**Hand-over after the visit to the feed and fertiliser plant**

They need a column palletizing robot with a sack gripper, standing on the floor inside a fence. They run their packing lines and pay for every repair themselves. Whatever wears must be changed on site with hand tools and without taking the arm down. Spares should be ordinary trade parts where possible.

**The work**
- Filled sacks of woven plastic, up to 50 kg, about 800 × 500 × 150 mm. They are laid tight against each other, so only the top face is free. Small holes in the weave are accepted.
- Six sacks a minute, two shifts a day.
- The farthest sack's middle lies 2.0 m in front of the column's face. The conveyor on one side and a second pallet on the other reach 1.7 m out from the column's middle. Sacks are laid lengthwise and crosswise.
- Loads start on a 150 mm pallet and end 1.9 m above the floor. The sack must pass over a finished load.

**The place**
- Roof beams at 3.7 m. Column and electrical cabinet together get 1.1 × 1.1 m of floor.
- Their lift truck takes 1,100 kg.
- 220 V supply, with 5.65 kW of installed motor power. Air at 6 bar.
- Fine dust everywhere.
- If power fails or someone presses stop, neither arm nor sack may come down.
- Their other tools fit ISO 9409-1-125-6-M10, so the wrist must too.

**Business**

We expect to sell 100 a year. It is a middle-priced machine: they compare quotes, but downtime costs them more. We are a steel fabrication and machining shop. Our mill and our press brake are too short for three-metre work, and this volume won't pay for moulds or dies.

# The design

**What hangs on the arm**

I allow 31 kg for the gripper, so 81 kg hangs at the wrist. I estimate 41 kg for the forearm with its drive, 80 kg for the upper arm and 110 kg for the carriage. With the sack, 312 kg goes up and down.

Six sacks a minute leave 10 s each. I set the lift to 0.68 m/s and 3 m/s², and aim for 0.6 g sideways at the tool. An emergency stop may reach 5 m/s² on the lift.

**Upright joints on a climbing carriage**

A gantry would straddle the pallets and needs far more floor than we have. An arm with level joints must hold its load with its motors: 81 kg at 1.9 m is 1.5 kN m, all day. With upright joints, bearings carry that weight and the motors only swing it. One lift does the climbing.

The shoulder stands 280 mm before the column's face. The links are 985 and 940 mm, so full reach is 2,205 mm. At 2.0 m the elbow is still bent by about 53°, clear of the straight position where it can't move the tool outward. A stroke of 2,168 mm carries the tine tips from 45 to 2,213 mm above the floor.

**Balancing the lift inside its column**

A ball screw about 2.7 m long and 32 mm thick would whip near 600 rpm, while 0.68 m/s at 20 mm lead needs 2,040. Toothed belts have no such limit, and they can also carry a counterweight.

Unbalanced, the load takes 312 × 12.8 = 4.0 kN to accelerate upward, and 2.1 kW at steady speed. That uses up a 2.3 kW motor. A 136 kg counterweight cuts this to 176 × 9.81 + 448 × 3 = 3.1 kN and 1.2 kW. The motor's 15 N m through 25:1 on an 81.5 mm pulley radius gives 4.1 kN after losses. Full balance would need 176 kg more, so roughly 530 mm more column, which hits the roof beams.

Two 50 mm HTD 8M belts run down outside the front wall to the carriage, and inside the column to the weight. The 64-tooth pulleys are large enough to straddle that wall. The motor's 20 N m brake holds the 5.6 N m that the remaining imbalance puts on it.

**A straight guide from a short mill**

The column is a welded box, 300 mm square, of 8 mm S235 plate. The arm's 3.8 kN m at rest makes the tool sag by about 0.9 mm through the column's bending. An open channel would be easier to work in, but it is about a thousand times softer in twist, and every swing twists the column.

We can't mill its face. The two size 35 rails therefore lie on 3 mm beds of steel-filled epoxy, cast against a ground master. Four blocks, in rows 350 mm apart, carry the slide.

**Shoulder, elbow and wrist**

Each joint has a cycloidal reducer with its own main bearings, which saves a separate slewing ring.

- **Shoulder.** Tilt in work is (81 × 1.925 + 41 × 1.5 + 80 × 0.6) × 12.8 = 3.4 kN m, and 3.9 in an emergency stop. The bearings allow 4 and 8. Inertia is about 450 kg m², so 0.6 g at the tool takes 1.4 kN m. The 1.3 kW motor through 125:1 gives 2.2 at peak, and the reducer is rated at 1.6.
- **Elbow.** Tilt is about 1.3 kN m in work, against 1.66 allowed. If the elbow alone makes the 0.6 g, it takes about 530 N m. The drive peaks at 1,000, but the 81:1 reducer is rated at 410.
- **Wrist.** A 750 W motor through 50:1 gives 96 N m continuously. At about 5 kg m² that turns a sack at 19 rad/s².

The arms are welded from tube and plate. Their floors are faced after welding, so motor and reducer line up. A crash at full shoulder speed carries about 0.7 kJ. The 30 mm stop post bends at 1.6 kN m, so 25° of bending absorbs it. The post is held by four screws and is then replaced.

**Holding a sack by its top**

Side clamps and forks need room beside or under the sack. Suction leaks through woven cloth. Since small holes are allowed, twelve 12 mm tines on two bars pierce the top and swing inward by 87° until they lie level.

In an emergency stop each tine carries 62 N. Even at its tip that gives only about 72 MPa at the thread. Each bar's 40 mm cylinder holds 52 N m with the tines level, against 46 N m if the whole load sat at the tips.

To release, the tines open and a plate pushes the sack off, ending 12 mm past the tips. The deck can also tip by 11°, so a sack lands one edge first beside its neighbour. The push plate and the closed tines share the same space, so switches on the cylinders make each wait for the other.

**Dust, cables and air**

Pleated bellows cover the rails. The cabinet has a door gasket and a filtered inlet, and hangs on the column's back to save floor. A drag chain feeds the carriage, and corrugated conduit crosses the joints in free loops.

The tine valve stays where it was when power fails, and its supply has a non-return valve. The tilt and push valves shut in their middle position.

**Pieces for a hundred machines a year**

Nearly all plate parts are laser-cut, and the critical faces of carriage and arms are machined after welding. Covers are made from 2 mm sheet, with the long side strips in two lengths to suit the brake. Turned parts come from bar or tube. Gripper plates and blocks are aluminium 6061, to save mass at the arm's end. Tines are hardened 420 stainless. Motors, reducers, rails, belts, bearings, cylinders and switchgear are bought.

**Building it, and changing a belt**

The column comes first: rails, idler, counterweight, top drive, belts, slide and covers. Then follow carriage, shoulder drive, upper arm, forearm, gripper, cabinet and cables.

To change belts, the carriage is run to its locking height. An M16 bolt in the column goes into a fork on the slide, and two M12 screws through the side walls park the counterweight. The arm stays on. A hatch in the back wall reaches the weight's belt clamp.

**Check against the brief**

The rod locks with their valve and the way to take the rail blocks off, both asked for below, aren't in the model yet. They hold up its release, and so do the cycle, the costing, and the supplier's and the buyer's answers.

- **50 kg sacks, top face only:** to be tested. The shoulder and elbow bearings and the tines carry the load by calculation, but at 0.6 g the elbow reducer would need 530 N m against its rated 410, and grip in real sacks is unproven. Until the supplier allows more, the controller holds that reducer to 410 N m in normal moves, and so the tool to about 0.6 × 410/530 = 0.46 g. An emergency stop can put up to the drive's 1,000 N m on it, 2,200 on the shoulder's reducer (rated at 1,600) and 285 on the wrist's (rated at 170), which the supplier must allow too.
- **Six a minute:** missed for the lowest layers beyond a finished load if the moves follow one another, otherwise to be tested. Half a turn of the shoulder takes about 2.5 s each way (180° at 100°/s, plus 0.7 s to speed up and brake). Beyond a finished load, the first layer also takes 2 × (1.75/0.68 + 0.68/3) = 5.6 s of lifting. That makes 10.6 s against 10, without gripping or the lifting at the conveyor, whose height the buyer must give us. So the controller must overlap lift and swing wherever the sack is clear of the loads, and the lift may have to run faster; this cycle must be worked out before release. Lift moves, gripping and motor heating over two shifts are unproven, and the life of belts, rail blocks and reducers isn't worked out yet.
- **Reach:** met, 2,205 mm in front of the face and 1,925 mm to each side.
- **Lengthwise and crosswise:** met, the wrist turns 360°.
- **Load height:** met. A held sack's underside rises to about 2.19 m, and the tines reach low enough for the first layer.
- **Roof:** met, 3,315 mm.
- **Floor:** met, about 700 × 1,000 mm with the door shut, drag chain and pendant included.
- **Mass:** estimated at 900 to 1,000 kg against the truck's 1,100, to be weighed.
- **Supply:** met, 2.3 + 1.3 + 1.3 + 0.75 = 5.65 kW at 220 V, and 6 bar.
- **Dust:** to be tested. Feed dust can also explode, and no part is specified for that. The buyer must say whether the place is an explosive zone; if so, motors, resistors and switchgear must change.
- **Nothing comes down:** missed for the sack. The brake holds the lift. Trapped air holds the sack, but slow leakage could loosen it over hours. Both tine cylinders need spring-closed rod locks that hold the 46 N m without air, and a valve that vents these locks as soon as power or supply air fails; their room and mass must be worked out.
- **Tool flange:** met, six M10 on a 125 mm circle, with an 80 mm pilot and a 10 mm pin hole.
- **Repairs on site:** met for the belts, as described. Missed for the rail blocks and for the shoulder and elbow reducers, which can't be changed without taking the arm or forearm off. The carriage back would hide three of each lower block's four screws, so six 14 mm holes lead to them. A way to slide the blocks off beside a propped arm must still be worked out: the top plate closes the rails' upper ends, and the lock fork bars the upper right block's way down. For the reducers we ask the buyer: may a hoist lift the arm or forearm off? Other wearing parts are to be tried on the first machine. Belts, bearings, reducers, motors and cylinders are trade parts, while tines and guide bushes are our own.
- **Our machines and volume:** met, with no moulds or dies. The three-metre pieces are neither milled nor bent, and the longest bent sheet is 1,744 mm.
- **Price:** not costed. Quotes for the bought parts and our own hours must be added up before release.

The weak spots are the elbow reducer, whose allowed acceleration torque the supplier must confirm, and the partial balance, which leaves the lift motor holding 1.7 kN. The large window at the column's foot, which lets the idler in, also costs some stiffness in twist.

design.py (build123d, millimetres) builds the pieces and their assembly, and ends with product, the parts list, where each made piece names the folder of its shop programs. Its other words: bodies: what moves as one, the first standing still; joins: how the copies of a body hold; joints: a tree, each at 0 in the pose drawn; loops: pins that close a linkage; couples: gears, screws, belts and cables; cables: drawn only; order: each copy with the way it comes from, and how far; show: about six seconds of the product at work; stands: false if it is held, hung or bolted down; mounted: what a wall, door or bench holds; slings: cloth or cord fast to two bodies; yearly: how many are made in a year; spec: the ratings, loads, sizes and flows of such a product; drives: what moves each axis; tools: tool points with their payload; tolerances: datums, sizes and fits that matter, by piece. Part 1 of 6:

FILE: design.py
"""Four-axis column palletizing robot for 50 kg, with a piercing bag gripper."""
import math
from functools import cache
from types import SimpleNamespace as Sizes

from build123d import *


# ---- Metric threads ----
PITCH = {3: 0.5, 4: 0.7, 5: 0.8, 6: 1, 8: 1.25, 10: 1.5, 12: 1.75, 14: 2, 16: 2, 20: 2.5}
CORE = {3: 2.5, 4: 3.3, 5: 4.2, 6: 5, 8: 6.8, 10: 8.5, 12: 10.2, 14: 12, 16: 14, 20: 17.5}
CLEAR = {3: 3.4, 4: 4.5, 5: 5.5, 6: 6.6, 8: 9, 10: 11, 12: 13.5, 14: 15.5, 20: 22}
SINK = {8: 15, 10: 18}  # counterbores
LEAD = 0.8  # lead-in chamfer of pilots and seats
SLIP = 0.04  # a pilot's clearance, off the shaft
TIGHT, DRIVEN = 0.015, 0.08  # interference of a bearing's outer ring, and of a bush or ring that is driven in
ZERO_HOLE, ZERO_DEEP = 4, 5  # reamed on both sides of each joint; a two-pin gauge bridges them at the joint's zero
CLINCH = {4: (5.4, 7.9), 5: (6.4, 8.7)}  # self-clinching nuts: shank and body


def ring(d, count, start=0):
    """Spots on a bolt circle."""
    return [(d / 2 * math.cos(a), d / 2 * math.sin(a)) for a in (math.radians(start + 360 * k / count) for k in range(count))]


def grid(first, second):
    return [(u, v) for u in first for v in second]


def both(*sizes):
    return [side * size for size in sizes for side in (-1, 1)]


def pitched(pitch, length, middle=0):
    """Every whole pitch from zero that falls on a length about that middle."""
    return [pitch * k for k in range(math.ceil((middle - length / 2) / pitch), math.floor((middle + length / 2) / pitch) + 1)]


# ---- Axes and pose ----
SHOULDER_OUT, UPPER_ARM, FOREARM = 280, 985, 940
STROKE, LIFTED = 2168, 950  # the carriage stands this far above its lowest place
SHOULDER_SWING, ELBOW_SWING = 90, 145
WRIST_RANGE = (-270, 90)  # one full turn, laid so that the conduit unwinds from the hub
SHOULDER_ANGLE, ELBOW_ANGLE, WRIST_ANGLE = -47.5, 90, 47.5  # from straight ahead

# ---- Base and column ----
BASE, BASE_T, BASE_R = 700, 20, 30
ANCHOR_FAR, ANCHOR_NEAR, ANCHOR_L, ANCHOR_WASHER, JACK = 315, 210, 100, (21, 37, 3), 270
ANCHORS = grid(both(ANCHOR_FAR), both(ANCHOR_FAR, ANCHOR_NEAR))
SPARE_ANCHORS = grid(both(ANCHOR_NEAR), both(ANCHOR_FAR))
TUBE, TUBE_WALL, TUBE_TOP = 300, 8, 3000  # a box of four plates, as the mill is too short for a tube
FACE = TUBE / 2
WINDOW, WINDOW_R, WINDOW_Z = 70, 4, (1300, 1900, 2500)
PANE_PLAY = 0.3  # clear panes are bonded into the windows, and keep fingers from the counterweight
# The foot window lets the idler in and a spanner at its nuts. Its round ends keep the stress of a full swing within 30 MPa either way
FOOT_WINDOW_W, FOOT_WINDOW_H, FOOT_WINDOW_R = 230, 182, 75
HATCH_W, HATCH_H, HATCH_R, HATCH_COVER_W, HATCH_COVER_H = 160, 180, 30, 170, 220  # in the back wall, behind the counterweight's belt clamp
HATCH_SCREWS = grid(both(60), both(100))
GUSSET_T, GUSSET_FOOT, GUSSET_HEAD, GUSSET_H, GUSSET_EYE = 15, 125, 48, 395, 45
GUSSET_Y, GUSSET_BACK_X = (0, 110), 110
RIB, RIB_H, RIB_T = 75, 110, 10
TAG_Z, TAG_W, TAG_H, TAG_T, TAG_Y = 2400, 150, 55, 3, 55  # black cable plate on the left side
TAG_SCREWS = grid(both(50), [0])

# ---- Lift guides
RAIL_X, RAIL_FOOT, RAIL_L, RAIL_PITCH, RAIL_END = 100, 230, 2760, 80, 20
RAIL_W, RAIL_H, RAIL_SINK = 34, 29, 12  # size 35 profile rail
RAIL_HOLES = list(range(RAIL_END, RAIL_L, RAIL_PITCH))
# The rails lie on beds of steel-filled epoxy with a reference shoulder. Both beds are cast at once against one ground master,
# flat and parallel within 0.02, as the mill is too short to face the pads
PAD_W, PAD_T, BED_T, BED_SHOULDER = 45, 12, 3, 4
RAIL_Y = -FACE - PAD_T - BED_T
BLOCK_H, BLOCK_W, BLOCK_L, BLOCK_STEEL, BLOCK_BOLTS, BLOCK_ROWS = 55, 70, 112.4, 80, 50, 350
# Two shock absorbers at each end meet the carriage's belt clamps, and stop it from full speed at 0.6 g
SHOCK = Sizes(thread=25, pitch=1.5, body=125, stroke=40, rod=8, cap=22, cap_l=18)
SHOCK_X, SHOCK_OUT, OVERRUN = 46, 16, 5
STOP_W, STOP_OUT, STOP_H, STOP_SINK, STOP_WAY, STOP_WAY_OUT = 126, 32, 40, 9, 10, 9
STOP_SCREWS = grid(both(18), both(10))
SWITCH_L, SWITCH_BOLTS = 34, 10
SWITCH_BEYOND, SLOW_BEFORE = 2, 60  # the switches sense the belt clamps this far past the stroke, and this far before its end
SADDLE_X, SADDLE_Z, FRONT_SADDLE_Z, SADDLE_BOLTS = -105, (1820, 2350, 2850), (600, 1300, 2000, 2600), 54

# ---- Slide plate, from the middle of its back
SLIDE_W, SLIDE_H, SLIDE_T, SLIDE_Z, SLIDE_SINK = 290, 504, 24, 1495, 10  # ground on both faces
SLIDE_Y = RAIL_Y - BLOCK_H
BLOCKS = grid(both(RAIL_X), both(BLOCK_ROWS / 2))
BLOCK_SCREWS = [(x + u, z + v) for x, z in BLOCKS for u, v in grid(both(BLOCK_BOLTS / 2), both(BLOCK_BOLTS / 2))]

# ---- Lift lock
# Before the belts or the lift motor come off, the carriage is run to the height at which the counterweight parks. There the bolt's sleeve is taken off,
# and the bolt is screwed home into a fork on the slide, which it then holds both ways. In work the bolt is tight on its sleeve, flush with its block
LOCK_BOLT, LOCK_BOLT_L, LOCK_Y, LOCK_PLAY, LOCK_GAP = 16, 30, -174, 1, 3
LOCK_H, LOCK_BLOCK_T, LOCK_BLOCK_OUT, LOCK_FORK_T, LOCK_FORK_OUT, LOCK_PORT, LOCK_WELD = 80, 12, 42, 15, 52, 26, 4
LOCK_SLEEVE = (LOCK_BOLT + 1, 24, LOCK_BOLT_L - LOCK_BLOCK_T)
LOCK_FORK_X = FACE - LOCK_BLOCK_T - LOCK_GAP - LOCK_FORK_T / 2
LOCK_FORK_SCREWS = grid([LOCK_FORK_X], [-28, 0, 28])

# ---- Belt drive, HTD 8M
BELT_PITCH, BELT_W, BELT_X, PULLEY_TEETH, BELT_TEETH = 8, 50, 31, 64, 807
PULLEY_R = PULLEY_TEETH * BELT_PITCH / (2 * math.pi)
BELT_BACK, BELT_LAND, TOOTH_H, TOOTH_FOOT, TOOTH_TIP = 83, 80.8, 3.3, 2.3, 1  # radii on the pulley; a tooth's height and half widths
PULLEY_W, PULLEY_FLANGE = 2 * BELT_X, 172
CLAMP_W, CLAMP_H, CLAMP_T = 152, 80, 20
# The carriage's two clamps are screwed to one carrier, in open view. The slide rests on it by two dowels, and is screwed to its tail, below the shoulder motor.
# It is narrow enough to run down between the rail blocks, out from behind the locked slide, when the belts are changed
CARRIER_W, CARRIER_T, CARRIER_TAIL, CARRIER_SINK, CARRIER_PIN_X = 125, 30, 60, 9, 40
CARRIER_CLAMP_SCREWS, TAIL_SCREWS = grid([0], both(10, 30)), grid(both(53), [13, 37])
STRIKER_GAP, STRIKER_H = 68, 15  # the ribs on a clamp's back that meet the shock absorbers
CHANNEL_DEEP, GROOVE_W, GROOVE_DEEP = 2.2, 5, 3.6
CLAMP_GROOVES = pitched(BELT_PITCH, CLAMP_H)  # one for every tooth that lies on the plate, also at its edges
CLAMP_SCREWS = grid([-66, 0, 66], both(20))
SHAFT_Y = SLIDE_Y + CARRIER_T + BELT_BACK
CENTRES = (BELT_TEETH - PULLEY_TEETH) * BELT_PITCH / 2
TOP_T, TOP_X, TOP_FRONT, TOP_REAR, TONGUE_X, TONGUE_Y = 15, 233, -168, 165, 135, -200
DRIVE_T, DRIVE_LEFT, DRIVE_RIGHT, DRIVE_REAR, BELT_GAP_X = 20, -212, 195, 110, 65
DRIVE_SCREWS = grid(both(175), [-145, -45, 70])
SHAFT_D, SHAFT_RISE, SHAFT_LEFT, SHAFT_RIGHT = 35, 70, -216, 116
SHAFT_Z = TUBE_TOP + TOP_T + DRIVE_T + SHAFT_RISE
IDLER_Z = SHAFT_Z - CENTRES
PILLOW_X, PILLOW_H, PILLOW_L, PILLOW_W, PILLOW_BOLTS, PILLOW_FOOT = 89.5, 47.6, 167, 48, 127, 18  # UCP207
PILLOW_SHORT, PILLOW_LONG, PILLOW_RING, GRUB_X = 17.5, 25.4, 46.1, 20.4
PILLOW_SCREW, PILLOW_SLOT, PILLOW_WASHER = 14, (20, 17), (15, 28, 2.5)
RISER_H = SHAFT_RISE - PILLOW_H
# The gearbox hangs on the shaft, and a torque arm with a rubber bush keeps it from turning
GEARBOX_W, GEARBOX_H, GEARBOX_L, GEARBOX_BARREL, HOLLOW_D, HOLLOW_L, LIFT_RATIO = 100, 112, 200, 90, 55, 102, 25
GEARBOX_X = -PILLOW_X - PILLOW_LONG - HOLLOW_L / 2
KEY_W, KEY_H, KEY_DEEP, KEY_L, KEY_X = 10, 8, 5, 90, (0, round(GEARBOX_X))  # DIN 6885 A
END_WASHER = (9, 45, 4)
TORQUE_T, TORQUE_HUB, TORQUE_BORE, TORQUE_EYE, TORQUE_REACH, TORQUE_BUSH, TORQUE_PIN_L = 10, 105, 60, 46, 150, (16, 30, 16), 45
TORQUE_BLOCK_L, TORQUE_BLOCK_W, TORQUE_BLOCK_H = 30, 40, 25
TORQUE_EYE_AT = (TORQUE_REACH, TORQUE_BLOCK_H / 2 - SHAFT_RISE)
TORQUE_SCREWS = ring(85, 6)
DRUM_W, DRUM_BORE, DRUM_RIM = 124, 46, 168
AXLE_D, AXLE_COLLAR, AXLE_L, AXLE_FLATS, AXLE_FLAT_L, STUD_X, STUD_L = 25, 31, 200, 20, 30, 85, 160
IDLER_BEARING, IDLER_TIGHT = (25, 52, 15), 0.03  # 6205 with C3 clearance; its outer rings turn under load in aluminium, and stay tight when warm
CIRCLIP = Sizes(groove=23.9, slot=1.3, t=1.2, back=3, lug=4.4, gap=4.2, hole=2)  # DIN 471, 25 x 1.2

# ---- Counterweight
WEIGHT_Y = SHAFT_Y + PULLEY_R
WEIGHT_X, WEIGHT_DEEP, WEIGHT_T, WEIGHTS, WEIGHT_END_T, WEIGHT_Z = 260, 200, 50, 7, 20, 1515
WEIGHT_TOP = WEIGHT_Z + WEIGHTS * WEIGHT_T + 2 * WEIGHT_END_T
TIES, TIE_L = grid(both(95), both(70)), 420
GUIDE_X, GUIDE_D, GUIDE_SEAT, GUIDE_THREAD = 105, 20, 15, 18
GUIDE_BUSH, GUIDE_BUSH_L, GUIDE_COLLAR, GUIDE_COLLAR_T = 23, 16.5, 30, 1.5
HANGER_H, CLAMP_PLATE_T = 100, 15
BELT_SLOT, BELT_SLOT_Y, HOIST_Y = 22, 5.5, 70
PARK_Y, PARK_Z = 35, WEIGHT_Z - 6  # two M12 screws through the side walls hold the weight at the hatch while its belts are off
UPPER_CLAMP_Z, LOWER_CLAMP_Z, WEIGHT_CLAMP_Z = (SHAFT_Z - teeth * BELT_PITCH for teeth in (199, 210, 143))
HANGER_MIDDLE = WEIGHT_CLAMP_Z - WEIGHT_TOP - HANGER_H / 2  # below the middle of its clamp plate
HANGER_GROOVES = pitched(BELT_PITCH, HANGER_H, HANGER_MIDDLE)
CARRIAGE_CLAMPS = grid([0], [UPPER_CLAMP_Z, LOWER_CLAMP_Z])  # one for each end of the belts
CARRIER_FOOT, CARRIER_TOP = LOWER_CLAMP_Z - CLAMP_H / 2 - CARRIER_TAIL - SLIDE_Z, UPPER_CLAMP_Z + CLAMP_H / 2 - SLIDE_Z  # from the slide's middle
CLAMP_LOWEST, CLAMP_HIGHEST = LOWER_CLAMP_Z - CLAMP_H / 2 - LIFTED, UPPER_CLAMP_Z + CLAMP_H / 2 + STROKE - LIFTED
SWITCH_Z = (CLAMP_LOWEST - SWITCH_BEYOND, CLAMP_LOWEST + SLOW_BEFORE, CLAMP_HIGHEST - SLOW_BEFORE, CLAMP_HIGHEST + SWITCH_BEYOND)
STOP_BACK = OVERRUN + SHOCK.cap_l + SHOCK.stroke + STOP_H / 2
STOP_Z = (CLAMP_LOWEST - STOP_BACK, CLAMP_HIGHEST + STOP_BACK)

# ---- Covers ----
SHEET, SHEET_R = 2, 2
STRIP_X, STRIP_FRONT, STRIP_STEP, STRIP_REAR, STRIP_LIP = 180, -265, -197, -70, 23
STRIP_FOOT, STRIP_JOINT, STRIP_TOP = 26, 1770, 3292  # two lengths to suit the brake
STRIP_SCREW_Y, STRIP_Z, STRIP_HEEL_Y, STRIP_HEEL_Z = -92, [600 + 335 * k for k in range(8)], -115, 440
CAP_H, CAP_TOP, CAP_DEEP = 135, 3300, 50
CAP_SCREW_Z, CAP_SCREW_Y = (3190, 3270), -238
BELLOWS_W, BELLOWS_Y, PLEAT_DEEP, PLEATS, FABRIC = 348, -261, 24, 70, 1
FRAME_T, FRAME_R, FRAME_REAR, FRAME_SCREW_Y, FRAME_SCREW_X = 3, 6, -222, -229, (-110, 0, 110)
FRAME_PLAY = 7  # between the bellows' steel frames and the strips, at the front and at each side
FRAME_W, FRAME_FRONT = 2 * (STRIP_X - SHEET - FRAME_PLAY), STRIP_FRONT + SHEET + FRAME_PLAY
HOOD_X, HOOD_FRONT, HOOD_REAR, HOOD_Z, HOOD_H, HOOD_NOSE, HOOD_HEEL = 235, -173, 475, 2960, 355, 125, 30
HOOD_NOTCH_X, HOOD_NOTCH_H = 155, 215
HOOD_SLOTS, HOOD_SLOT_L, HOOD_SLOT_W = grid([-70 + 90 * k for k in range(6)], [HOOD_H - 85 * k for k in (1, 2, 3)]), 55, 18
HOOD_VENTS, HOOD_VENT, HOOD_VENT_BOLTS = [(-125, 95), (-125, 330)], 80, 148
HOOD_SCREW_Y = (-70, 35, 140)

# ---- Carriage, from the shoulder's axis on the shelf ----
SHOULDER_Y, SHELF_Z = -FACE - SHOULDER_OUT, 1590
BACK_W, BACK_T, BACK_UP, BACK_DOWN = 300, 19, 42, 342  # its rear face is milled after welding
BACK_Y = SLIDE_Y - SLIDE_T - BACK_T - SHOULDER_Y  # the back plate's front face
BACK_WINDOW_W, BACK_WINDOW_H, BACK_WINDOW_Z = 180, 220, -158
BACK_PORT = 14  # lets the lower rail blocks' screws out; the cheeks' inner seams stop beside the outer ports
BACK_SCREWS = grid(both(62, 112), [-318]) + grid(both(45, 100), [22])
BACK_PIN, BACK_PIN_L, BACK_PINS = 12, 40, grid([0], [-293, 22])
SHELF_T, SHELF_NOSE, SHELF_BORE = 25, 130, 176
FACED, FIXTURE_HOLE = 1, 6.6  # the reducers' seats are milled after welding, held by four holes that then drain
SHELF_FIXTURE = grid(both(112), [-105, 135])
CHEEK_T, CHEEK_X, CHEEK_BAR, LIP_H, LIP_T = 15, 148, 32, 62, 12
HORN_T, HORN_IN, HORN_OUT, HORN_Y, HORN_TIP = 25, 130, 190, 39, 20  # shoulder stops
CHAIN_X, CHAIN_W, CHAIN_T, CHAIN_WALL, CHAIN_LINK = -230, 64, 36, 1.5, 46
CHAIN_REAR, CHAIN_FRONT, CHAIN_BOW_Z, CHAIN_FIXED_Z, CHAIN_MOVING_Z, CHAIN_BOLTS = -40, -370, 695, 1570, 1409, 36
BRACKET_T, BRACKET_R, BRACKET_X, BRACKET_FOOT, BRACKET_TOP, BRACKET_LEG, BRACKET_WING = 5, 6, -282, -255, -30, 115, 55
BRACKET_Y = CHAIN_FRONT - CHAIN_T / 2 - SHOULDER_Y  # the face that the chain lies on
BRACKET_SCREWS = grid([BRACKET_Y + 66, BRACKET_Y + 101], [-44])  # behind the wing, where a straight driver reaches them
AIR_BLOCK_X, AIR_BLOCK_Z, AIR_BLOCK_BOLTS = -212, -97, 64
CONDUIT_D = 25
TRUNK_D, CLIP_WALL, CLIP_W = 34, 1.5, 12  # the wide conduit from carriage to upper arm, and the conduits' clips
BRACKET_CLIP_AT, BRACKET_EARTH_AT = (-215, -45), (-180, -150)
LIP_CLIPS = grid([-100, -40], [-78])  # they hold the fixed end of the shoulder's service loop
ANCHOR_PLATE_H, ANCHOR_PLATE_LEG, ANCHOR_PLATE_SCREWS = 80, 65, grid([18], both(22))

# ---- Servos and cycloidal reducers
SERVO_130 = Sizes(frame=130, corner=166, flange=12, body=202, cap=38, cap_d=92, spigot=110, spigot_h=5, bolts=145, screw=8, shaft=22, shaft_l=55, key_l=36, rotor=72, plug=34)
SERVO_LIFT = Sizes(**{**vars(SERVO_130), "body": 235})
SERVO_80 = Sizes(frame=80, corner=106, flange=10, body=102, cap=22, cap_d=0, spigot=70, spigot_h=3, bolts=90, screw=5, shaft=19, shaft_l=35, key_l=20, rotor=44, plug=16)
BRAKE_L = 55
# The shoulder's is the compact size 160: 238 across, 104 long, 22.1 kg
SHOULDER_GEAR = Sizes(flange=238, flange_t=25, spigot=202, spigot_l=19, nose=75, bolts=222, count=12, clock=15, screw=10, tapped=False, out=180, face=85, pilot=80, out_bolts=150, out_count=12, out_screw=12, motor=46, ratio=125, servo=SERVO_130)
ELBOW_GEAR = Sizes(flange=190, flange_t=22, spigot=150, spigot_l=40, nose=22, bolts=170, count=12, clock=0, screw=10, tapped=True, out=134, face=30, pilot=60, out_bolts=105, out_count=8, out_screw=12, motor=76, ratio=81, servo=SERVO_130)
WRIST_GEAR = Sizes(flange=145, flange_t=20, spigot=110, spigot_l=32, nose=20, bolts=128, count=8, clock=22.5, screw=8, tapped=True, out=94, face=35, pilot=40, out_bolts=60, out_count=6, out_screw=8, motor=79, ratio=50, servo=SERVO_80)
SEAL = (35, 52, 7)  # DIN 3760 AS
INPUT_D, INPUT_START, INPUT_WEB, ADAPTER_BORE, CORD, CORD_BACK = SEAL[0], 8, 5, 44, 3, 6
SEAL_WASHER = (6.7, 10, 1)  # keeps the grease from passing the input gear's screw
# Motor adapters, from the motor's face: outside steps as (diameter, to where), the depth of the reducer's seat, the grease ports' radius, the arm's earth screw and the zero hole's height
SHOULDER_ADAPTER = Sizes(steps=[(SHELF_BORE - 0.2, 10), (250, 46)], seat=21, gear=SHOULDER_GEAR, sink=0, ports=76, earth=[], zero=24)
ELBOW_ADAPTER = Sizes(steps=[(200, 50), (ELBOW_GEAR.flange, 53)], seat=18, gear=ELBOW_GEAR, sink=32, ports=70, earth=[(77, 20)], zero=0)
WRIST_ADAPTER = Sizes(steps=[(108, 25), (152, 61)], seat=15, gear=WRIST_GEAR, sink=0, ports=47, earth=[(47, 0)], zero=0)

# ---- Upper arm, from the shoulder's axis under the hub ----
HUB_D, HUB_WALL, HUB_H, FLOOR_T, WELD_GAP = 245, 10, 175, 25, 0.4
SHOULDER_FLOOR_Z = 20  # the reducer's nose stands this far up in the hub
HUB_PORT, HUB_PORT_Z, SMALL_PORT_Z, HUB_ZERO_Z, SMALL_ZERO_Z = 32, 115, 95, 35, 90
HUB_RING_D, HUB_RING_T, HUB_RING_DOWN = 186, 10, 5
BEAM_W, BEAM_H, BEAM_WALL, BEAM_R = 100, 150, 5, 10
WAIST_T, WAIST_WIDE, WAIST_NARROW, WAIST_KNEE, WAIST_END = 10, 200, 84, 215, 295
ACCESS_D, ACCESS_X, SIDE_HOLE_D = 50, 245, 76
GROMMET_BORE, GROMMET_LIP, GROMMET_T, GROMMET_GRIP = 44, 56, 1.5, 0.4
ARCH_Z, ARCH_R, ARCH_BACK = 194, 60, 15  # the conduit over the beam: its height, its fixed bends, and how far behind the grommets they begin
# Each end of the elbow's loop is held by a gland that locks into the conduit's ribs, in a socket that is welded into the beam or the forearm
LOOP_THREAD, LOOP_SOCKET_L, LOOP_SOCKET_OUT, LOOP_GLAND_L = 32, 18, 3, 22
# Joint stops: a padded post that is screwed on. Run into at full speed with 50 kg, it bends 25 degrees, takes the 660 J and is changed
POST_D, POST_L, POST_X, POST_FLANGE, POST_FLANGE_T, POST_ROOT, SLEEVE_D, SLEEVE_L = 30, 100, 170, 80, 11, 4, 60, 55
POST_SCREWS = ring(60, 4, 45)

# ---- Forearm, from the elbow's axis on top of the hub ----
SMALL_HUB_D, SMALL_HUB_WALL, SMALL_HUB_H, SMALL_FLOOR_T, WRIST_FLOOR_Z = 219, 8, 132, 20, -80
PIPE_D, PIPE_WALL, PIPE_HOLE, PIPE_HOLE_X, PIPE_INLET_X = 121, 5, 50, 690, 260
TIE_W, TIE_T = 4.8, 1.3  # holds the conduit where it leaves the tube
# Tool flange to ISO 9409-1-125-6-M10
TOOL_D, TOOL_RIM, TOOL_H, TOOL_NECK, TOOL_PILOT, TOOL_PILOT_DEEP, TOOL_CIRCLE, TOOL_PIN, TOOL_SINK = 160, 18, 40, 100, 80, 8, 125, 10, 16
TOOL_SCREWS = ring(TOOL_CIRCLE, 6, 30)

# ---- Gripper: its head from the tool flange, its deck from the middle of its top face ----
HEAD_T, HEAD_LEFT, HEAD_Y, HEAD_KNEE, HEAD_RIGHT, HEAD_TIP = 12, -212, 135, 40, 145, 45
# The conduit's clip hangs below the plate's slanted edge and leans, so that the conduit passes under the forearm in a flat bow
HEAD_CLIP_BACK, HEAD_CLIP_LEAN = 25, 45
PILOT_RING_BORE, PILOT_SEAT, PILOT_RING_H = 68, 76, HEAD_T + TOOL_PILOT_DEEP - 2
PIVOT_X, PIVOT_DOWN, PIVOT_D, PIVOT_BEARING = -178, 142, 25, (25, 47, 12)  # 6005
WHITE_Y, WHITE_T, WHITE_NECK, WHITE_W, WHITE_STEP, WHITE_H, WHITE_BOLTS = 115, 30, 60, 100, 50, 100, 30
HOUSING_H, HOUSING_BOLTS, HOUSING_BORE = 60, 74, 40
DECK_DOWN, DECK_L, DECK_W, DECK_T = 237, 585, 364, 10
DECK_BIG, DECK_BIG_X, DECK_SMALL, DECK_HOLES = 110, -120, 60, grid([-200, -65, 65], both(105))
UPRIGHT_Y, UPRIGHT_W, UPRIGHT_T, UPRIGHT_H, UPRIGHT_BOLTS, UPRIGHT_SEAT = 160, 60, 20, 120, 36, 4
BAR, BAR_L, BAR_Y, BAR_DOWN, JOURNAL, JOURNAL_DEEP, BAR_BEARING, WASHER_T = 20, 530, 142, 148, 12, 16, (12, 32, 10), 2.5  # 6201
EAR_W, EAR_T, EAR_HOLE, EAR_HOLES, EAR_BOLTS, EAR_BORE = 70, 20, 30, (36, 80), 46, 24  # corner hangers
EAR_X = BAR_L / 2 + WASHER_T
TINE_X, TINE_D, TINE_TIP, TINE_POINT, TINE_THREAD, TINE_UP = both(108, 173, 238), 12, 125, 26, 50, 32
CRANK_X, CRANK_IN, CRANK_UP, CRANK_T, CRANK_ROOT, CRANK_EYE, CRANK_PIN = 55, 68, 60, 10, 21, 13, 12  # the stroke swings the tines 87 degrees, until they lie level
CRANK_RELIEF, CRANK_RELIEF_AT = 60, (26, 39)  # a hollow for the rod's fork, along and across the crank from its pin
RAM = Sizes(side=54, body=230, cap=33, stroke=125, rod=16, shoulder=30, fork=54, trunnion=155, pin=16, stub=16, span=63)  # ISO 15552, bore 40
CRADLE_W, CRADLE_T, CRADLE_BOLTS, CRADLE_BORE = 34, 12, 18, 18
RAM_Y = RAM.fork + RAM.shoulder + RAM.trunnion - (BAR_Y - CRANK_IN)
TILT = Sizes(bore=63, side=75.5, body=99, cap=14, stroke=50, rod=16, eye=27)  # ISO 21287
TILT_PORTS = (TILT.eye + 9, TILT.eye + TILT.body - 22)
PRESS = Sizes(side=47, body=194, stroke=150, rod=12, shoulder=7, bolts=32.5)  # ISO 21287, bore 32; the plate goes 12 past the tines' tips
REED, REED_Z = (4, 5, 26), (25, 175)  # the press cylinder's switches, for the plate down and up
CLEVIS_TOP_X, CLEVIS_DECK_X, CLEVIS_PIN, CLEVIS_RISE, CLEVIS_L, CLEVIS_W, CLEVIS_GAP, CLEVIS_FOOT, CLEVIS_FOOT_T, CLEVIS_BOLTS = 98, 70, 12, 24, 24, 44, 16, 72, 10, 56
TILT_DROP = DECK_DOWN - HEAD_T - 2 * CLEVIS_RISE
TILT_L = math.hypot(CLEVIS_TOP_X - CLEVIS_DECK_X, TILT_DROP)
ROD_X, ROD_D, ROD_L, SHORT_ROD_L, ROD_RING = 228, 16, 362, 305, 325  # the right rod just stays in its bush at full stroke
BUSH_FLANGE, BUSH_FLANGE_T, BUSH_HUB, BUSH_H, BUSH_PILOT, BUSH_PILOT_L, BUSH_BOLTS = 70, 10, 36, 30, 26, 10, ring(52, 4, 45)
PLATEN_L, PLATEN_W, PLATEN_T, PLATEN_DOWN, PUSH_D, TOMMY_D, TOMMY_Z = 500, 170, 5, 130, 14, 4, 30
BOX_AT, BOX_SIZE, BOX_LID = (200, -102), (96, 72, 80), 16
FRONT_GLAND_AT, REAR_GLAND_AT, GLAND_L = (-12, 28), (-25, 20), 20
VALVES_AT, VALVES_SIZE = (175, 100), (90, 60, 55)

# ---- Cabinet, from the middle of its lower front edge
CABINET_Z, CABINET_W, CABINET_DEEP, CABINET_H, CABINET_LIP, DOOR_DEEP = 710, 440, 360, 900, 25, 22
CABINET_ROWS, STANDOFF = (60, 840), 20
CABINET_BOLTS, CORNER_BOLTS = grid(both(110), CABINET_ROWS), grid(both(175), CABINET_ROWS)  # into the column, and with nuts beside it
PANEL_BOLTS = CABINET_BOLTS + CORNER_BOLTS
PANEL_W, PANEL_H, PANEL_T = 370, 820, 3
PANEL_Y = SHEET + STANDOFF + PANEL_T
DOOR_GAP, GASKET_W, GASKET_SIDE, GASKET_END, GASKET_SQUEEZE = 1, 12, 7, 4, 2  # the door shuts on its gasket, clear of the cabinet's edge
FAN_AT, FAN_HOLE, FAN_BOLTS, FAN, FAN_T, FAN_GUARD_T = (140, 730), 90, 82.5, 92, 25, 2
INLET_AT, INLET_SIZE = (185, 125), (224, 120, 16)  # filter over the air inlet
KEY_AT, VENTS = (165, 475), grid([130, 240], [80 + 18 * k for k in range(6)])
GLAND, BUTTON, GLANDS, SOCKETS = 25, 22, grid([-170 + 50 * k for k in range(7)], [260]), grid([120 - 80 * k for k in range(4)], [260])
HINGE_Z, HINGE_BOLTS, HINGE_W, HINGE_H, HINGE_T, KNUCKLE = (150, 750), grid(both(12), both(18)), 40, 56, 2, 8
LOCK_AT, STOP_AT, ISOLATOR_AT, HOLDER_AT = (-175, 450), (110, 520), (0, 520), (0, 680)
PENDANT_SIZE, HOLDER_SIZE, HOLDER_WALL, ISOLATOR_SIZE = (270, 190, 45), (278, 90, 53), 3, (64, 64, 30)  # the pendant is put away in a pocket on the door
PENDANT_LEAD_X, PENDANT_SLEEVE_D, PENDANT_SLEEVE_L = -55, 16, 25
REGULATOR_AT, REGULATOR_SIZE = (85, 400), (50, 140, 56)
# The braking resistors give off 300 W, and hang outside on the right wall, each in its touch guard
RESISTORS, RESISTOR_SIZE, RESISTOR_GLAND_AT = grid([190, 280], [720]), (70, 280, 70), (250, 480)
# Units on the mounting plate: place (x, z), and width, height and depth
DRIVE_ROW, CONTROL_ROW = 580, 770
UNITS = {"Lift drive": ((-135, DRIVE_ROW), (90, 160, 180)), "Arm drive": ((-35, DRIVE_ROW), (75, 160, 170)), "Wrist drive": ((140, DRIVE_ROW), (55, 160, 170)),
         "Controller": ((-92, CONTROL_ROW), (150, 120, 50)), "Mains filter": ((10, 90), (120, 70, 60))}
ARM_DRIVE_STEP, TAB, TAB_T = 90, 14, 3
DIN_L, DIN_Z, DIN_BOLTS = 350, (320, 185), 160
DIN_UNITS = {"Breaker": ((-145, DIN_Z[0]), (36, 82, 70)), "Contactor": ((-100, DIN_Z[0]), (45, 78, 86)), "Safety relay": ((-48, DIN_Z[0]), (45, 99, 112)),
             "Power supply": ((16, DIN_Z[0]), (63, 125, 113)), **{f"{name} breaker": ((75 + 38 * k, DIN_Z[0]), (36, 82, 70)) for k, name in enumerate(("Lift", "Arm", "Wrist"))},
             "Terminal row": ((-50, DIN_Z[1]), (160, 56, 44)), "Control breaker": ((55, DIN_Z[1]), (36, 82, 70)), "Encoder battery": ((110, DIN_Z[1]), (36, 82, 60))}
BOARD_AT, BOARD_W, BOARD_H, BOARD_T, BOARD_POST = (95, CONTROL_ROW), 160, 80, 2.4, 10
SUPPLY_AT, COMMAND_AT, CHANNEL_X = (-60, 33), (8, -33), [-38 + 16 * k for k in range(7)]  # the board's terminals; the last channel is the brake's
BOARD_BOLTS = grid(both(BOARD_W / 2 - 5), both(BOARD_H / 2 - 5))
DOOR_EARTH_AT, FLOOR_EARTH_AT, LUG_L = (60, 590), (-150, 200), 22
EARTH_BAR_AT, EARTH_BAR_SIZE, EARTH_PITCH = (-125, 115), (114, 15, 8), 14  # one way, one screw and one lug for each earth wire
EARTH_WAYS, EARTH_BAR_BOLTS = grid([EARTH_PITCH * (k - 2.5) for k in range(6)], [0]), grid(both(3.5 * EARTH_PITCH), [0])
EARTH_STUD = 5  # self-clinching, pressed into bare metal, and masked with its seat for coating
DOOR_LOOM_AT, WALL_LOOM_AT = (150, 410), (300, 250)  # the door's wires twist between two saddles


# ======== Features that many pieces share ========
PX, NX, PY, NY, PZ, NZ = (1, 0, 0), (-1, 0, 0), (0, 1, 0), (0, -1, 0), (0, 0, 1), (0, 0, -1)
STANDS, HANGS = (Align.CENTER, Align.CENTER, Align.MIN), (Align.CENTER, Align.CENTER, Align.MAX)
CENTRE = [(0, 0)]


def on(way, spots, level=0):
    """Places on a face that looks along way, at that level; a spot gives the two other coordinates."""
    axis = [abs(v) for v in way].index(1)
    return [Location(Plane((*spot[:axis], level, *spot[axis:]), x_dir=PY if axis == 0 else PX, z_dir=way)) for spot in spots]


def shifted(spots, u, v):
    return [(a + u, b + v) for a, b in spots]


def holes(places, d, depth):
    with Locations(*places):
        Cylinder(d / 2, depth, align=HANGS, mode=Mode.SUBTRACT)


def taps(places, thread, depth):
    """Blind threads, drilled three pitches deeper."""
    holes(places, thread, depth)
    holes(places, CORE[thread], depth + 3 * PITCH[thread])


def counterbores(places, thread, through, depth):
    holes(places, CLEAR[thread], through)
    holes(places, SINK[thread], depth)


def seats(places, d, depth):
    """A bore with a lead-in."""
    holes(places, d, depth)
    with Locations(*places):
        Cone(d / 2, d / 2 + LEAD, LEAD, align=HANGS, mode=Mode.SUBTRACT)


def bosses(places, d, height):
    with Locations(*places):
        Cylinder(d / 2, height, align=STANDS)


def block(x, y, z, mode=Mode.ADD):
    """A box between two values of x, y and z."""
    with Locations((sum(x) / 2, sum(y) / 2, sum(z) / 2)):
        Box(*(abs(b - a) for a, b in (x, y, z)), mode=mode)


def outline(corners, plane=Plane.XY):
    """A sketch through corners (u, v) or (u, v, radius)."""
    with BuildSketch() as sketch:
        Polygon(*[c[:2] for c in corners], align=None)
        for u, v, radius in (c for c in corners if len(c) > 2):
            fillet(sketch.vertices().sort_by_distance((u, v, 0))[0], radius)
    face = sketch.face()
    return plane * (face if face.normal_at().Z > 0 else -face)


def lever(root, eye, at, plane):
    """A sketch of two rounds of those radii, at the origin and at a spot, joined by their tangents."""
    lean, flare = math.atan2(at[1], at[0]), math.acos((root - eye) / math.hypot(*at))
    edge = lambda r, centre, side: (centre[0] + r * math.cos(lean + side * flare), centre[1] + r * math.sin(lean + side * flare))
    with BuildSketch() as sketch:
        Polygon(edge(root, (0, 0), -1), edge(eye, at, -1), edge(eye, at, 1), edge(root, (0, 0), 1), align=None)
        Circle(root)
        with Locations(at):
            Circle(eye)
    return plane * sketch.face()


def seam(section, z):
    """The groove where two parts of a bought unit's case meet."""
    with BuildSketch(Plane.XY.offset(z)) as groove:
        Rectangle(*[2 * section.bounding_box().diagonal] * 2)
        add(section.scale(1 - 1.2 / section.bounding_box().size.X), mode=Mode.SUBTRACT)
    extrude(groove.sketch, 0.4, both=True, mode=Mode.SUBTRACT)


def spun(corners):
    """A turned body about z from its (radius, z) corners."""
    revolve(outline(corners, Plane.XZ), Axis.Z)


def folded(path, t, radius, plane=Plane.XY):
    """The section of a bent sheet about its centre line; a corner may give its own inner radius."""
    ways = [(Vector(b[:2]) - Vector(a[:2])).normalized() for a, b in zip(path, path[1:])]
    left, right = [], []
    for corner, before, after in zip(path, [ways[0], *ways], [*ways, ways[-1]]):
        mitre = Vector(-before.Y - after.Y, before.X + after.X) * (t / 2 / (1 + before.dot(after)))
        turn, r = before.cross(after).Z, corner[2] if len(corner) > 2 else radius
        for side, sign in ((left, 1), (right, -1)):
            point = Vector(corner[:2]) + mitre * sign
            side.append((point.X, point.Y, r if turn * sign > 0 else r + t) if abs(turn) > 1e-6 else (point.X, point.Y))
    return outline(left + right[::-1], plane)


def tray(w, h, flange, bottom=True):
    """A sheet panel on z = 0 with its edges bent up and open corners."""
    x, y, t, corner = (w - SHEET) / 2, (h - SHEET) / 2, SHEET / 2, SHEET + SHEET_R
    low = corner - h / 2 if bottom else -h / 2
    extrude(folded([(-x, flange), (-x, t), (x, t), (x, flange)], SHEET, SHEET_R, Plane.XZ.offset(-low)), h / 2 - corner - low, dir=PY)
    start = [(-y, flange), (-y, t)] if bottom else [(low, t)]
    extrude(folded([*start, (y, t), (y, flange)], SHEET, SHEET_R, Plane.YZ), w / 2 - corner, both=True)


def sleeve(bore, outside, length):
    with BuildPart() as part:
        Cylinder(outside / 2, length, align=STANDS)
        holes(on(PZ, CENTRE, length), bore, length)
    return part.part


# ======== Standard parts ========
HEAD = {3: 5.5, 4: 7, 5: 8.5, 6: 10, 8: 13, 10: 16, 12: 18, 14: 21, 16: 24}
HEX_KEY = {3: 2.5, 4: 3, 5: 4, 6: 5, 8: 6, 10: 8, 12: 10, 14: 12, 16: 14}
BUTTON_HEAD = {4: (7.6, 2.2, 2.5), 5: (9.5, 2.75, 3), 6: (10.5, 3.3, 4), 8: (14, 4.4, 5)}
NUT = {4: (7, 3.2), 5: (8, 4.7), 8: (13, 6.8), 10: (16, 8.4), 12: (18, 10.8), 20: (30, 18)}
THIN_NUT, TINE_NUT = 5, 6


def hexagon(flats, z, height, mode=Mode.ADD):
    with BuildSketch(Plane.XY.offset(z)) as sketch:
        RegularPolygon(flats / 2, 6, major_radius=False)
    extrude(sketch.sketch, height, mode=mode)


@cache
def cap_screw(d, length):
    with BuildPart() as screw:
        spun([(0, -length), (d / 2, -length), (d / 2, 0), (HEAD[d] / 2, 0), (HEAD[d] / 2, 0.9 * d), (HEAD[d] / 2 - 0.1 * d, d), (0, d)])
        hexagon(HEX_KEY[d], 0.45 * d, d, Mode.SUBTRACT)
    return screw.part


@cache
def button_screw(d, length):
    across, high, key = BUTTON_HEAD[d]
    with BuildPart() as screw:
        spun([(0, -length), (d / 2, -length), (d / 2, 0), (across / 2, 0), (across / 2, 0.15 * high), (0.4 * across, 0.62 * high), (0.62 * key, high), (0, high)])
        hexagon(key, 0.4 * high, high, Mode.SUBTRACT)
    return screw.part


@cache
def hex_bolt(d, length):
    with BuildPart() as bolt:
        Cylinder(d / 2, length, align=HANGS)
        hexagon(NUT[d][0], 0, 0.63 * d)
    return bolt.part


@cache
def set_screw(d, length):
    with BuildPart() as screw:
        Cylinder(d / 2, length, align=HANGS)
        hexagon(d / 2, -3, 3, Mode.SUBTRACT)
    return screw.part


@cache
def nut(d, flats=None, high=None):
    with BuildPart() as part:
        hexagon(flats or NUT[d][0], 0, high or NUT[d][1])
        Hole(d / 2)
    return part.part


def tine_nut(d):
    return nut(d, high=TINE_NUT)


@cache
def clinch_nut(d):
    shank, body = CLINCH[d]
    with BuildPart() as part:
        spun([(d / 2, -0.9), (shank / 2, -0.9), (shank / 2, 0), (body / 2, 0), (body / 2, 2), (d / 2, 2)])
    return part.part


@cache
def stud(d, length):
    with BuildPart() as rod:
        Cylinder(d / 2, length, align=HANGS)
    return rod.part


@cache
def dowel(d, length):
    with BuildPart() as pin:
        Cylinder(d / 2, length, align=STANDS)
        chamfer(pin.edges().filter_by(GeomType.CIRCLE), d / 10)
    return pin.part


@cache
def standoff(d, flats, length, male):
    with BuildPart() as post:
        hexagon(flats, 0, length)
        Cylinder(d / 2, male, align=HANGS)
        holes(on(PZ, CENTRE, length), d, 0.7 * length)
    return post.part


@cache
def bearing(size, outer):
    bore, outside, width = size
    split = bore + 0.32 * (outside - bore)
    return sleeve(split + 0.1, outside, width) if outer else sleeve(bore, split, width)


@cache
def o_ring(bore, cord):
    with BuildPart() as part:
        Torus((bore + cord) / 2, cord / 2)
    return part.part


@cache
def make_circlip():
    inner, eye = CIRCLIP.groove / 2, CIRCLIP.gap / 2 + CIRCLIP.hole
    with BuildPart() as clip:
        with BuildSketch():
            with Locations((0, 0.2 * CIRCLIP.back)):
                Circle(inner + 0.8 * CIRCLIP.back)
            with Locations((0, -inner)):
                Rectangle(2 * (eye + CIRCLIP.hole), 2 * CIRCLIP.lug)
            Circle(inner + CIRCLIP.lug, mode=Mode.INTERSECT)
            Circle(inner, mode=Mode.SUBTRACT)
            with Locations((0, -inner)):
                Rectangle(CIRCLIP.gap, 3 * CIRCLIP.lug, mode=Mode.SUBTRACT)
        extrude(amount=CIRCLIP.t)
        holes(on(PZ, grid(both(eye), [-inner - 1.7]), CIRCLIP.t), CIRCLIP.hole, CIRCLIP.t)
    return clip.part


def keyway(plane, length, width, depth, mode=Mode.SUBTRACT):
    with BuildSketch(plane) as slot:
        SlotOverall(length, width)
    extrude(slot.sketch, -depth, mode=mode)


@cache
def parallel_key(width, height, length):
    with BuildPart() as key:
        keyway(Plane.XY.offset(height), length, width, height, Mode.ADD)
    return key.part


@cache
def make_lip_seal():
    bore, outside, width = SEAL[0] / 2, SEAL[1] / 2, SEAL[2]
    with BuildPart() as seal:
        spun([(bore, 0), (outside, 0), (outside, width), (outside - 2, width), (outside - 2, 2), (bore + 2.5, 2), (bore + 2.5, width - 1), (bore, width - 1)])
    return seal.part


# ======== Column ========
BASE_GUIDE_TAPS = on(PZ, grid(both(GUIDE_X), [WEIGHT_Y]), BASE_T)
BASE_STUD_TAPS = on(PZ, grid(both(STUD_X), [SHAFT_Y]), BASE_T)
BASE_FRAME_TAPS = on(PZ, grid(FRAME_SCREW_X, [FRAME_SCREW_Y]), BASE_T)


def make_base_plate():
    with BuildPart() as plate:
        with BuildSketch():
            RectangleRounded(BASE, BASE, BASE_R)
        extrude(amount=BASE_T)
        holes(on(PZ, ANCHORS + SPARE_ANCHORS, BASE_T), CLEAR[20], BASE_T)
        holes(on(PZ, grid(both(JACK), both(JACK)), BASE_T), 16, BASE_T)  # for levelling screws
        holes(BASE_STUD_TAPS, 12, BASE_T)  # idler studs
        holes(BASE_GUIDE_TAPS, GUIDE_D, BASE_T)
        taps(BASE_FRAME_TAPS, 5, 11)
    return plate.part


SWITCH_SCREWS = [(0, z + v) for z in SWITCH_Z for v in both(SWITCH_BOLTS)]
STOP_BLOCK_SCREWS = [spot for z in STOP_Z for spot in shifted(STOP_SCREWS, 0, z)]
SADDLE_SCREWS = grid([SADDLE_X + u for u in both(SADDLE_BOLTS / 2)], SADDLE_Z)
FRONT_SADDLE_SCREWS = grid(both(SADDLE_BOLTS / 2), FRONT_SADDLE_Z)


def column_plate(way, width, windows=()):
    """One of the four walls, its outer face toward way; windows are (height of the middle, width, height, corner radius)."""
    face = Plane(Vector(way) * FACE, x_dir=Vector(PZ).cross(Vector(way)), z_dir=way)
    with BuildSketch(face) as wall:
        with Locations((0, (BASE_T + TUBE_TOP) / 2)):
            Rectangle(width, TUBE_TOP - BASE_T)
        for z, w, h, r in windows:
            with Locations((0, z)):
                RectangleRounded(w, h, r, mode=Mode.SUBTRACT)
    extrude(wall.sketch, -TUBE_WALL)


def make_column_front():
    with BuildPart() as wall:
        column_plate(NY, TUBE - 2 * TUBE_WALL, [(IDLER_Z, FOOT_WINDOW_W, FOOT_WINDOW_H, FOOT_WINDOW_R)])
        holes(on(NY, SWITCH_SCREWS, -FACE), 4, TUBE_WALL)
        holes(on(NY, FRONT_SADDLE_SCREWS, -FACE), 5, TUBE_WALL)
        holes(on(NY, STOP_BLOCK_SCREWS, -FACE), 8, TUBE_WALL)
    return wall.part


def make_column_back():
    with BuildPart() as wall:
        column_plate(PY, TUBE - 2 * TUBE_WALL, [(WEIGHT_CLAMP_Z, HATCH_W, HATCH_H, HATCH_R)])
        holes(on(PY, shifted(CABINET_BOLTS, 0, CABINET_Z), FACE), 8, TUBE_WALL)
        holes(on(PY, SADDLE_SCREWS + shifted(HATCH_SCREWS, 0, WEIGHT_CLAMP_Z), FACE), 5, TUBE_WALL)
    return wall.part


def make_column_left():
    with BuildPart() as wall:
        column_plate(NX, TUBE, [(z, WINDOW, WINDOW, WINDOW_R) for z in WINDOW_Z])
        holes(on(NX, grid([STRIP_SCREW_Y], STRIP_Z) + shifted(TAG_SCREWS, TAG_Y, TAG_Z), -FACE), 5, TUBE_WALL)
        holes(on(NX, shifted(ANCHOR_PLATE_SCREWS, 0, CHAIN_FIXED_Z), -FACE), 8, TUBE_WALL)
        holes(on(NX, [(WEIGHT_Y - PARK_Y, PARK_Z)], -FACE), 12, TUBE_WALL)
    return wall.part


def make_column_right():
    with BuildPart() as wall:
        column_plate(PX, TUBE)
        holes(on(PX, grid([STRIP_SCREW_Y], STRIP_Z), FACE), 5, TUBE_WALL)
        holes(on(PX, [(WEIGHT_Y + PARK_Y, PARK_Z)], FACE), 12, TUBE_WALL)
    return wall.part


def make_window_pane():
    with BuildPart() as pane:
        with BuildSketch():
            RectangleRounded(WINDOW - PANE_PLAY, WINDOW - PANE_PLAY, WINDOW_R - PANE_PLAY / 2)
        extrude(amount=-TUBE_WALL)
    return pane.part


def make_hatch_cover():
    with BuildPart() as cover:
        with BuildSketch():
            RectangleRounded(HATCH_COVER_W, HATCH_COVER_H, 6)
        extrude(amount=SHEET)
        holes(on(PZ, HATCH_SCREWS, SHEET), CLEAR[5], SHEET)
    return cover.part


def make_gusset():
    with BuildPart() as gusset:
        extrude(outline([(0, 0), (GUSSET_FOOT, 0), (GUSSET_FOOT, 25), (GUSSET_HEAD, GUSSET_H, 20), (0, GUSSET_H)], Plane.XZ), GUSSET_T / 2, both=True)
        holes(on(NY, [(55, 70)], -GUSSET_T / 2), GUSSET_EYE, GUSSET_T)  # lifting eye
    return gusset.part


def make_top_rib():
    with BuildPart() as rib:
        extrude(outline([(0, 0), (RIB, 0), (RIB, -12), (12, -RIB_H), (0, -RIB_H)], Plane.XZ), RIB_T / 2, both=True)
    return rib.part


def make_rail_pad():
    with BuildPart() as pad:
        block(both(PAD_W / 2), (-PAD_T, 0), (0, RAIL_L))
        holes(on(NY, grid([0], RAIL_HOLES), -PAD_T), 8, PAD_T)
    return pad.part


def make_rail_bed():
    with BuildPart() as bed:
        block(both(PAD_W / 2), (-BED_T, 0), (0, RAIL_L))
        block((-PAD_W / 2, -RAIL_W / 2), (-BED_T - BED_SHOULDER, 0), (0, RAIL_L))
        holes(on(NY, grid([0], RAIL_HOLES), -BED_T), CLEAR[8], BED_T)
    return bed.part

def make_lock_block():
    with BuildPart() as part:  # welded to the column's front right corner; the outer seam lies in a chamfer, and is dressed flush under the strip
        block((FACE - LOCK_BLOCK_T, FACE), (-FACE - LOCK_BLOCK_OUT, -FACE), both(LOCK_H / 2))
        chamfer(part.edges().filter_by(Axis.Z).sort_by_distance((FACE, -FACE, 0))[0], LOCK_WELD)
        holes(on(PX, [(LOCK_Y, 0)], FACE), LOCK_BOLT, LOCK_BLOCK_T)
    return part.part


SHOCK_TAPS = on(PZ, grid(both(SHOCK_X), [-SHOCK_OUT]), STOP_H / 2)


def make_stop_block():
    with BuildPart() as stop:
        block(both(STOP_W / 2), (-STOP_OUT, 0), both(STOP_H / 2))
        holes(SHOCK_TAPS, SHOCK.thread, STOP_H)
        holes(on(PZ, [(0, -STOP_WAY_OUT)], STOP_H / 2), STOP_WAY, STOP_H)  # for the switches' leads
        counterbores(on(NY, STOP_SCREWS, -STOP_OUT), 8, STOP_OUT, STOP_SINK)
    return stop.part


def make_top_plate():
    shaft_x, shaft_front, shaft_rear = WEIGHT_X / 2 + 4, WEIGHT_Y - WEIGHT_DEEP / 2 - 4, WEIGHT_Y + WEIGHT_DEEP / 2 + 4
    half = [(TOP_X, TOP_REAR, 5), (TOP_X, TOP_FRONT, 12), (TONGUE_X, TOP_FRONT, 8), (TONGUE_X, TONGUE_Y, 5), (BELT_GAP_X + 12, TONGUE_Y, 5),
            (BELT_GAP_X + 12, round(shaft_front), 5), (shaft_x, round(shaft_front), 8), (shaft_x, round(shaft_rear), 8)]
    with BuildPart() as plate:  # open for the belts and the counterweight
        extrude(outline(half + [(-x, y, r) for x, y, r in half[::-1]]), TOP_T)
        holes(on(PZ, DRIVE_SCREWS, TOP_T), CLEAR[12], TOP_T)
        taps(on(NX, grid(HOOD_SCREW_Y, [TOP_T / 2]), -TOP_X) + on(PX, grid(HOOD_SCREW_Y, [TOP_T / 2]), TOP_X), 6, 12)
    return plate.part


def make_cable_plate():
    with BuildPart() as plate:
        x, y = TAG_W / 2, TAG_H / 2
        extrude(outline([(-x, y, 3), (-x, -y, 3), (x - 50, -y, 3), (x - 50, -y - 32, 3), (x, -y - 32, 3), (x, y, 3)], Plane.YZ), -TAG_T)
        holes(on(PX, TAG_SCREWS), CLEAR[5], TAG_T)
    return plate.part


def rail_section(play):
    w, waist, h = RAIL_W / 2 + play, 12.5 + play, RAIL_H
    half = [(w, play), (w, -0.45 * h), (waist, -0.58 * h), (waist, -0.68 * h), (w, -0.8 * h), (w, -h - play)]
    return outline(half + [(-x, y) for x, y in half[::-1]])


def make_rail():
    with BuildPart() as rail:
        extrude(rail_section(0), RAIL_L)
        places = on(NY, grid([0], RAIL_HOLES), -RAIL_H)
        holes(places, CLEAR[8], RAIL_H)
        holes(places, 14, RAIL_SINK)
    return rail.part


RAIL_BLOCK_TAPS = on(NY, grid(both(BLOCK_BOLTS / 2), both(BLOCK_BOLTS / 2)), -BLOCK_H)


def make_rail_block():
    with BuildPart() as part:
        block(both(BLOCK_W / 2), (-BLOCK_H, -7.5), both(BLOCK_STEEL / 2))
        block(both(BLOCK_W / 2 - 1), (2.5 - BLOCK_H, -7.5), both(BLOCK_L / 2))  # end caps and wipers
        extrude(rail_section(0.05), BLOCK_L, both=True, mode=Mode.SUBTRACT)
        holes(RAIL_BLOCK_TAPS, 8, 12)
    return part.part


def make_shock_absorber():
    with BuildPart() as absorber:  # its rod goes in only past the lift's range, so the two are one piece
        Cylinder(SHOCK.thread / 2, SHOCK.body, align=HANGS)
        hexagon(SHOCK.cap - 3, -SHOCK.body - 8, 8)
        Cylinder(SHOCK.rod / 2, SHOCK.stroke, align=STANDS)
        bosses(on(PZ, CENTRE, SHOCK.stroke), SHOCK.cap, SHOCK.cap_l)
    return absorber.part


def make_limit_switch():
    with BuildPart() as switch:
        Box(17, SWITCH_L, 17, align=STANDS)
        holes(on(PZ, grid([0], both(SWITCH_BOLTS)), 17), CLEAR[4], 17)
        holes(on(PZ, grid([0], both(SWITCH_BOLTS)), 17), 8, 5)
    return switch.part


def make_cable_saddle():
    with BuildPart() as saddle:
        Box(SADDLE_BOLTS + 12, 14, 3, align=STANDS)
        Box(SADDLE_BOLTS - 12, 14, 14, align=STANDS)
        Box(SADDLE_BOLTS - 18, 14, 11, align=STANDS, mode=Mode.SUBTRACT)
        holes(on(PZ, grid(both(SADDLE_BOLTS / 2), [0]), 3), CLEAR[5], 3)
    return saddle.part


# ======== Top drive ========
PILLOW_SCREWS = grid(both(PILLOW_X), [SHAFT_Y + v for v in both(PILLOW_BOLTS / 2)])


def make_drive_plate():
    gap_rear = round(WEIGHT_Y) + 20
    with BuildPart() as plate:
        extrude(outline([(DRIVE_LEFT, DRIVE_REAR, 5), (DRIVE_LEFT, TOP_FRONT, 5), (-TONGUE_X, TOP_FRONT, 10), (-TONGUE_X, TONGUE_Y, 5), (-BELT_GAP_X, TONGUE_Y, 5), (-BELT_GAP_X, gap_rear, 10),
                         (BELT_GAP_X, gap_rear, 10), (BELT_GAP_X, TONGUE_Y, 5), (TONGUE_X, TONGUE_Y, 5), (TONGUE_X, TOP_FRONT, 10), (DRIVE_RIGHT, TOP_FRONT, 5), (DRIVE_RIGHT, DRIVE_REAR, 5)]), DRIVE_T)
        holes(on(NZ, DRIVE_SCREWS), 12, DRIVE_T)
        holes(on(PZ, PILLOW_SCREWS, DRIVE_T), PILLOW_SCREW, DRIVE_T)
        holes(on(NZ, grid(both(GUIDE_X), [WEIGHT_Y])), GUIDE_D + 0.5, DRIVE_T)
    return plate.part


def make_riser():
    with BuildPart() as riser:
        Box(PILLOW_W, PILLOW_L, RISER_H, align=STANDS)
        holes(on(PZ, grid([0], both(PILLOW_BOLTS / 2)), RISER_H), CLEAR[PILLOW_SCREW], RISER_H)
    return riser.part


def make_pillow_block():
    with BuildPart() as housing:  # about the shaft's centre
        block(both(PILLOW_W / 2), both(PILLOW_L / 2), (-PILLOW_H, PILLOW_FOOT - PILLOW_H))
        block(both(16.5), both(45), (-PILLOW_H, 0))
        bosses(on(PX, CENTRE, -16.5), 90, 33)
        holes(on(PX, CENTRE, PILLOW_W / 2), PILLOW_RING + 0.1, PILLOW_W)
        holes(on(PX, CENTRE, 16.5) + on(NX, CENTRE, -16.5), 68, 6.5)
        for y in both(PILLOW_BOLTS / 2):
            keyway(Plane((0, y, PILLOW_FOOT - PILLOW_H), x_dir=PY, z_dir=PZ), *PILLOW_SLOT, PILLOW_FOOT)
    return housing.part


def make_pillow_ring():
    with BuildPart() as part:
        bosses(on(PX, CENTRE, -PILLOW_SHORT), PILLOW_RING, PILLOW_SHORT + PILLOW_LONG)
        holes(on(PX, CENTRE, PILLOW_LONG), SHAFT_D, PILLOW_SHORT + PILLOW_LONG)
        holes(on(PZ, [(GRUB_X, 0)], PILLOW_RING / 2), 6, PILLOW_RING / 2)
    return part.part


def make_drive_shaft():
    with BuildPart() as shaft:  # ground to h6; drawn at its nominal size
        bosses(on(PX, CENTRE, SHAFT_LEFT), SHAFT_D, SHAFT_RIGHT - SHAFT_LEFT)
        for x in KEY_X:
            keyway(Plane((x, 0, SHAFT_D / 2)), KEY_L, KEY_W, KEY_DEEP)
        taps(on(NX, CENTRE, SHAFT_LEFT), 8, 20)
    return shaft.part
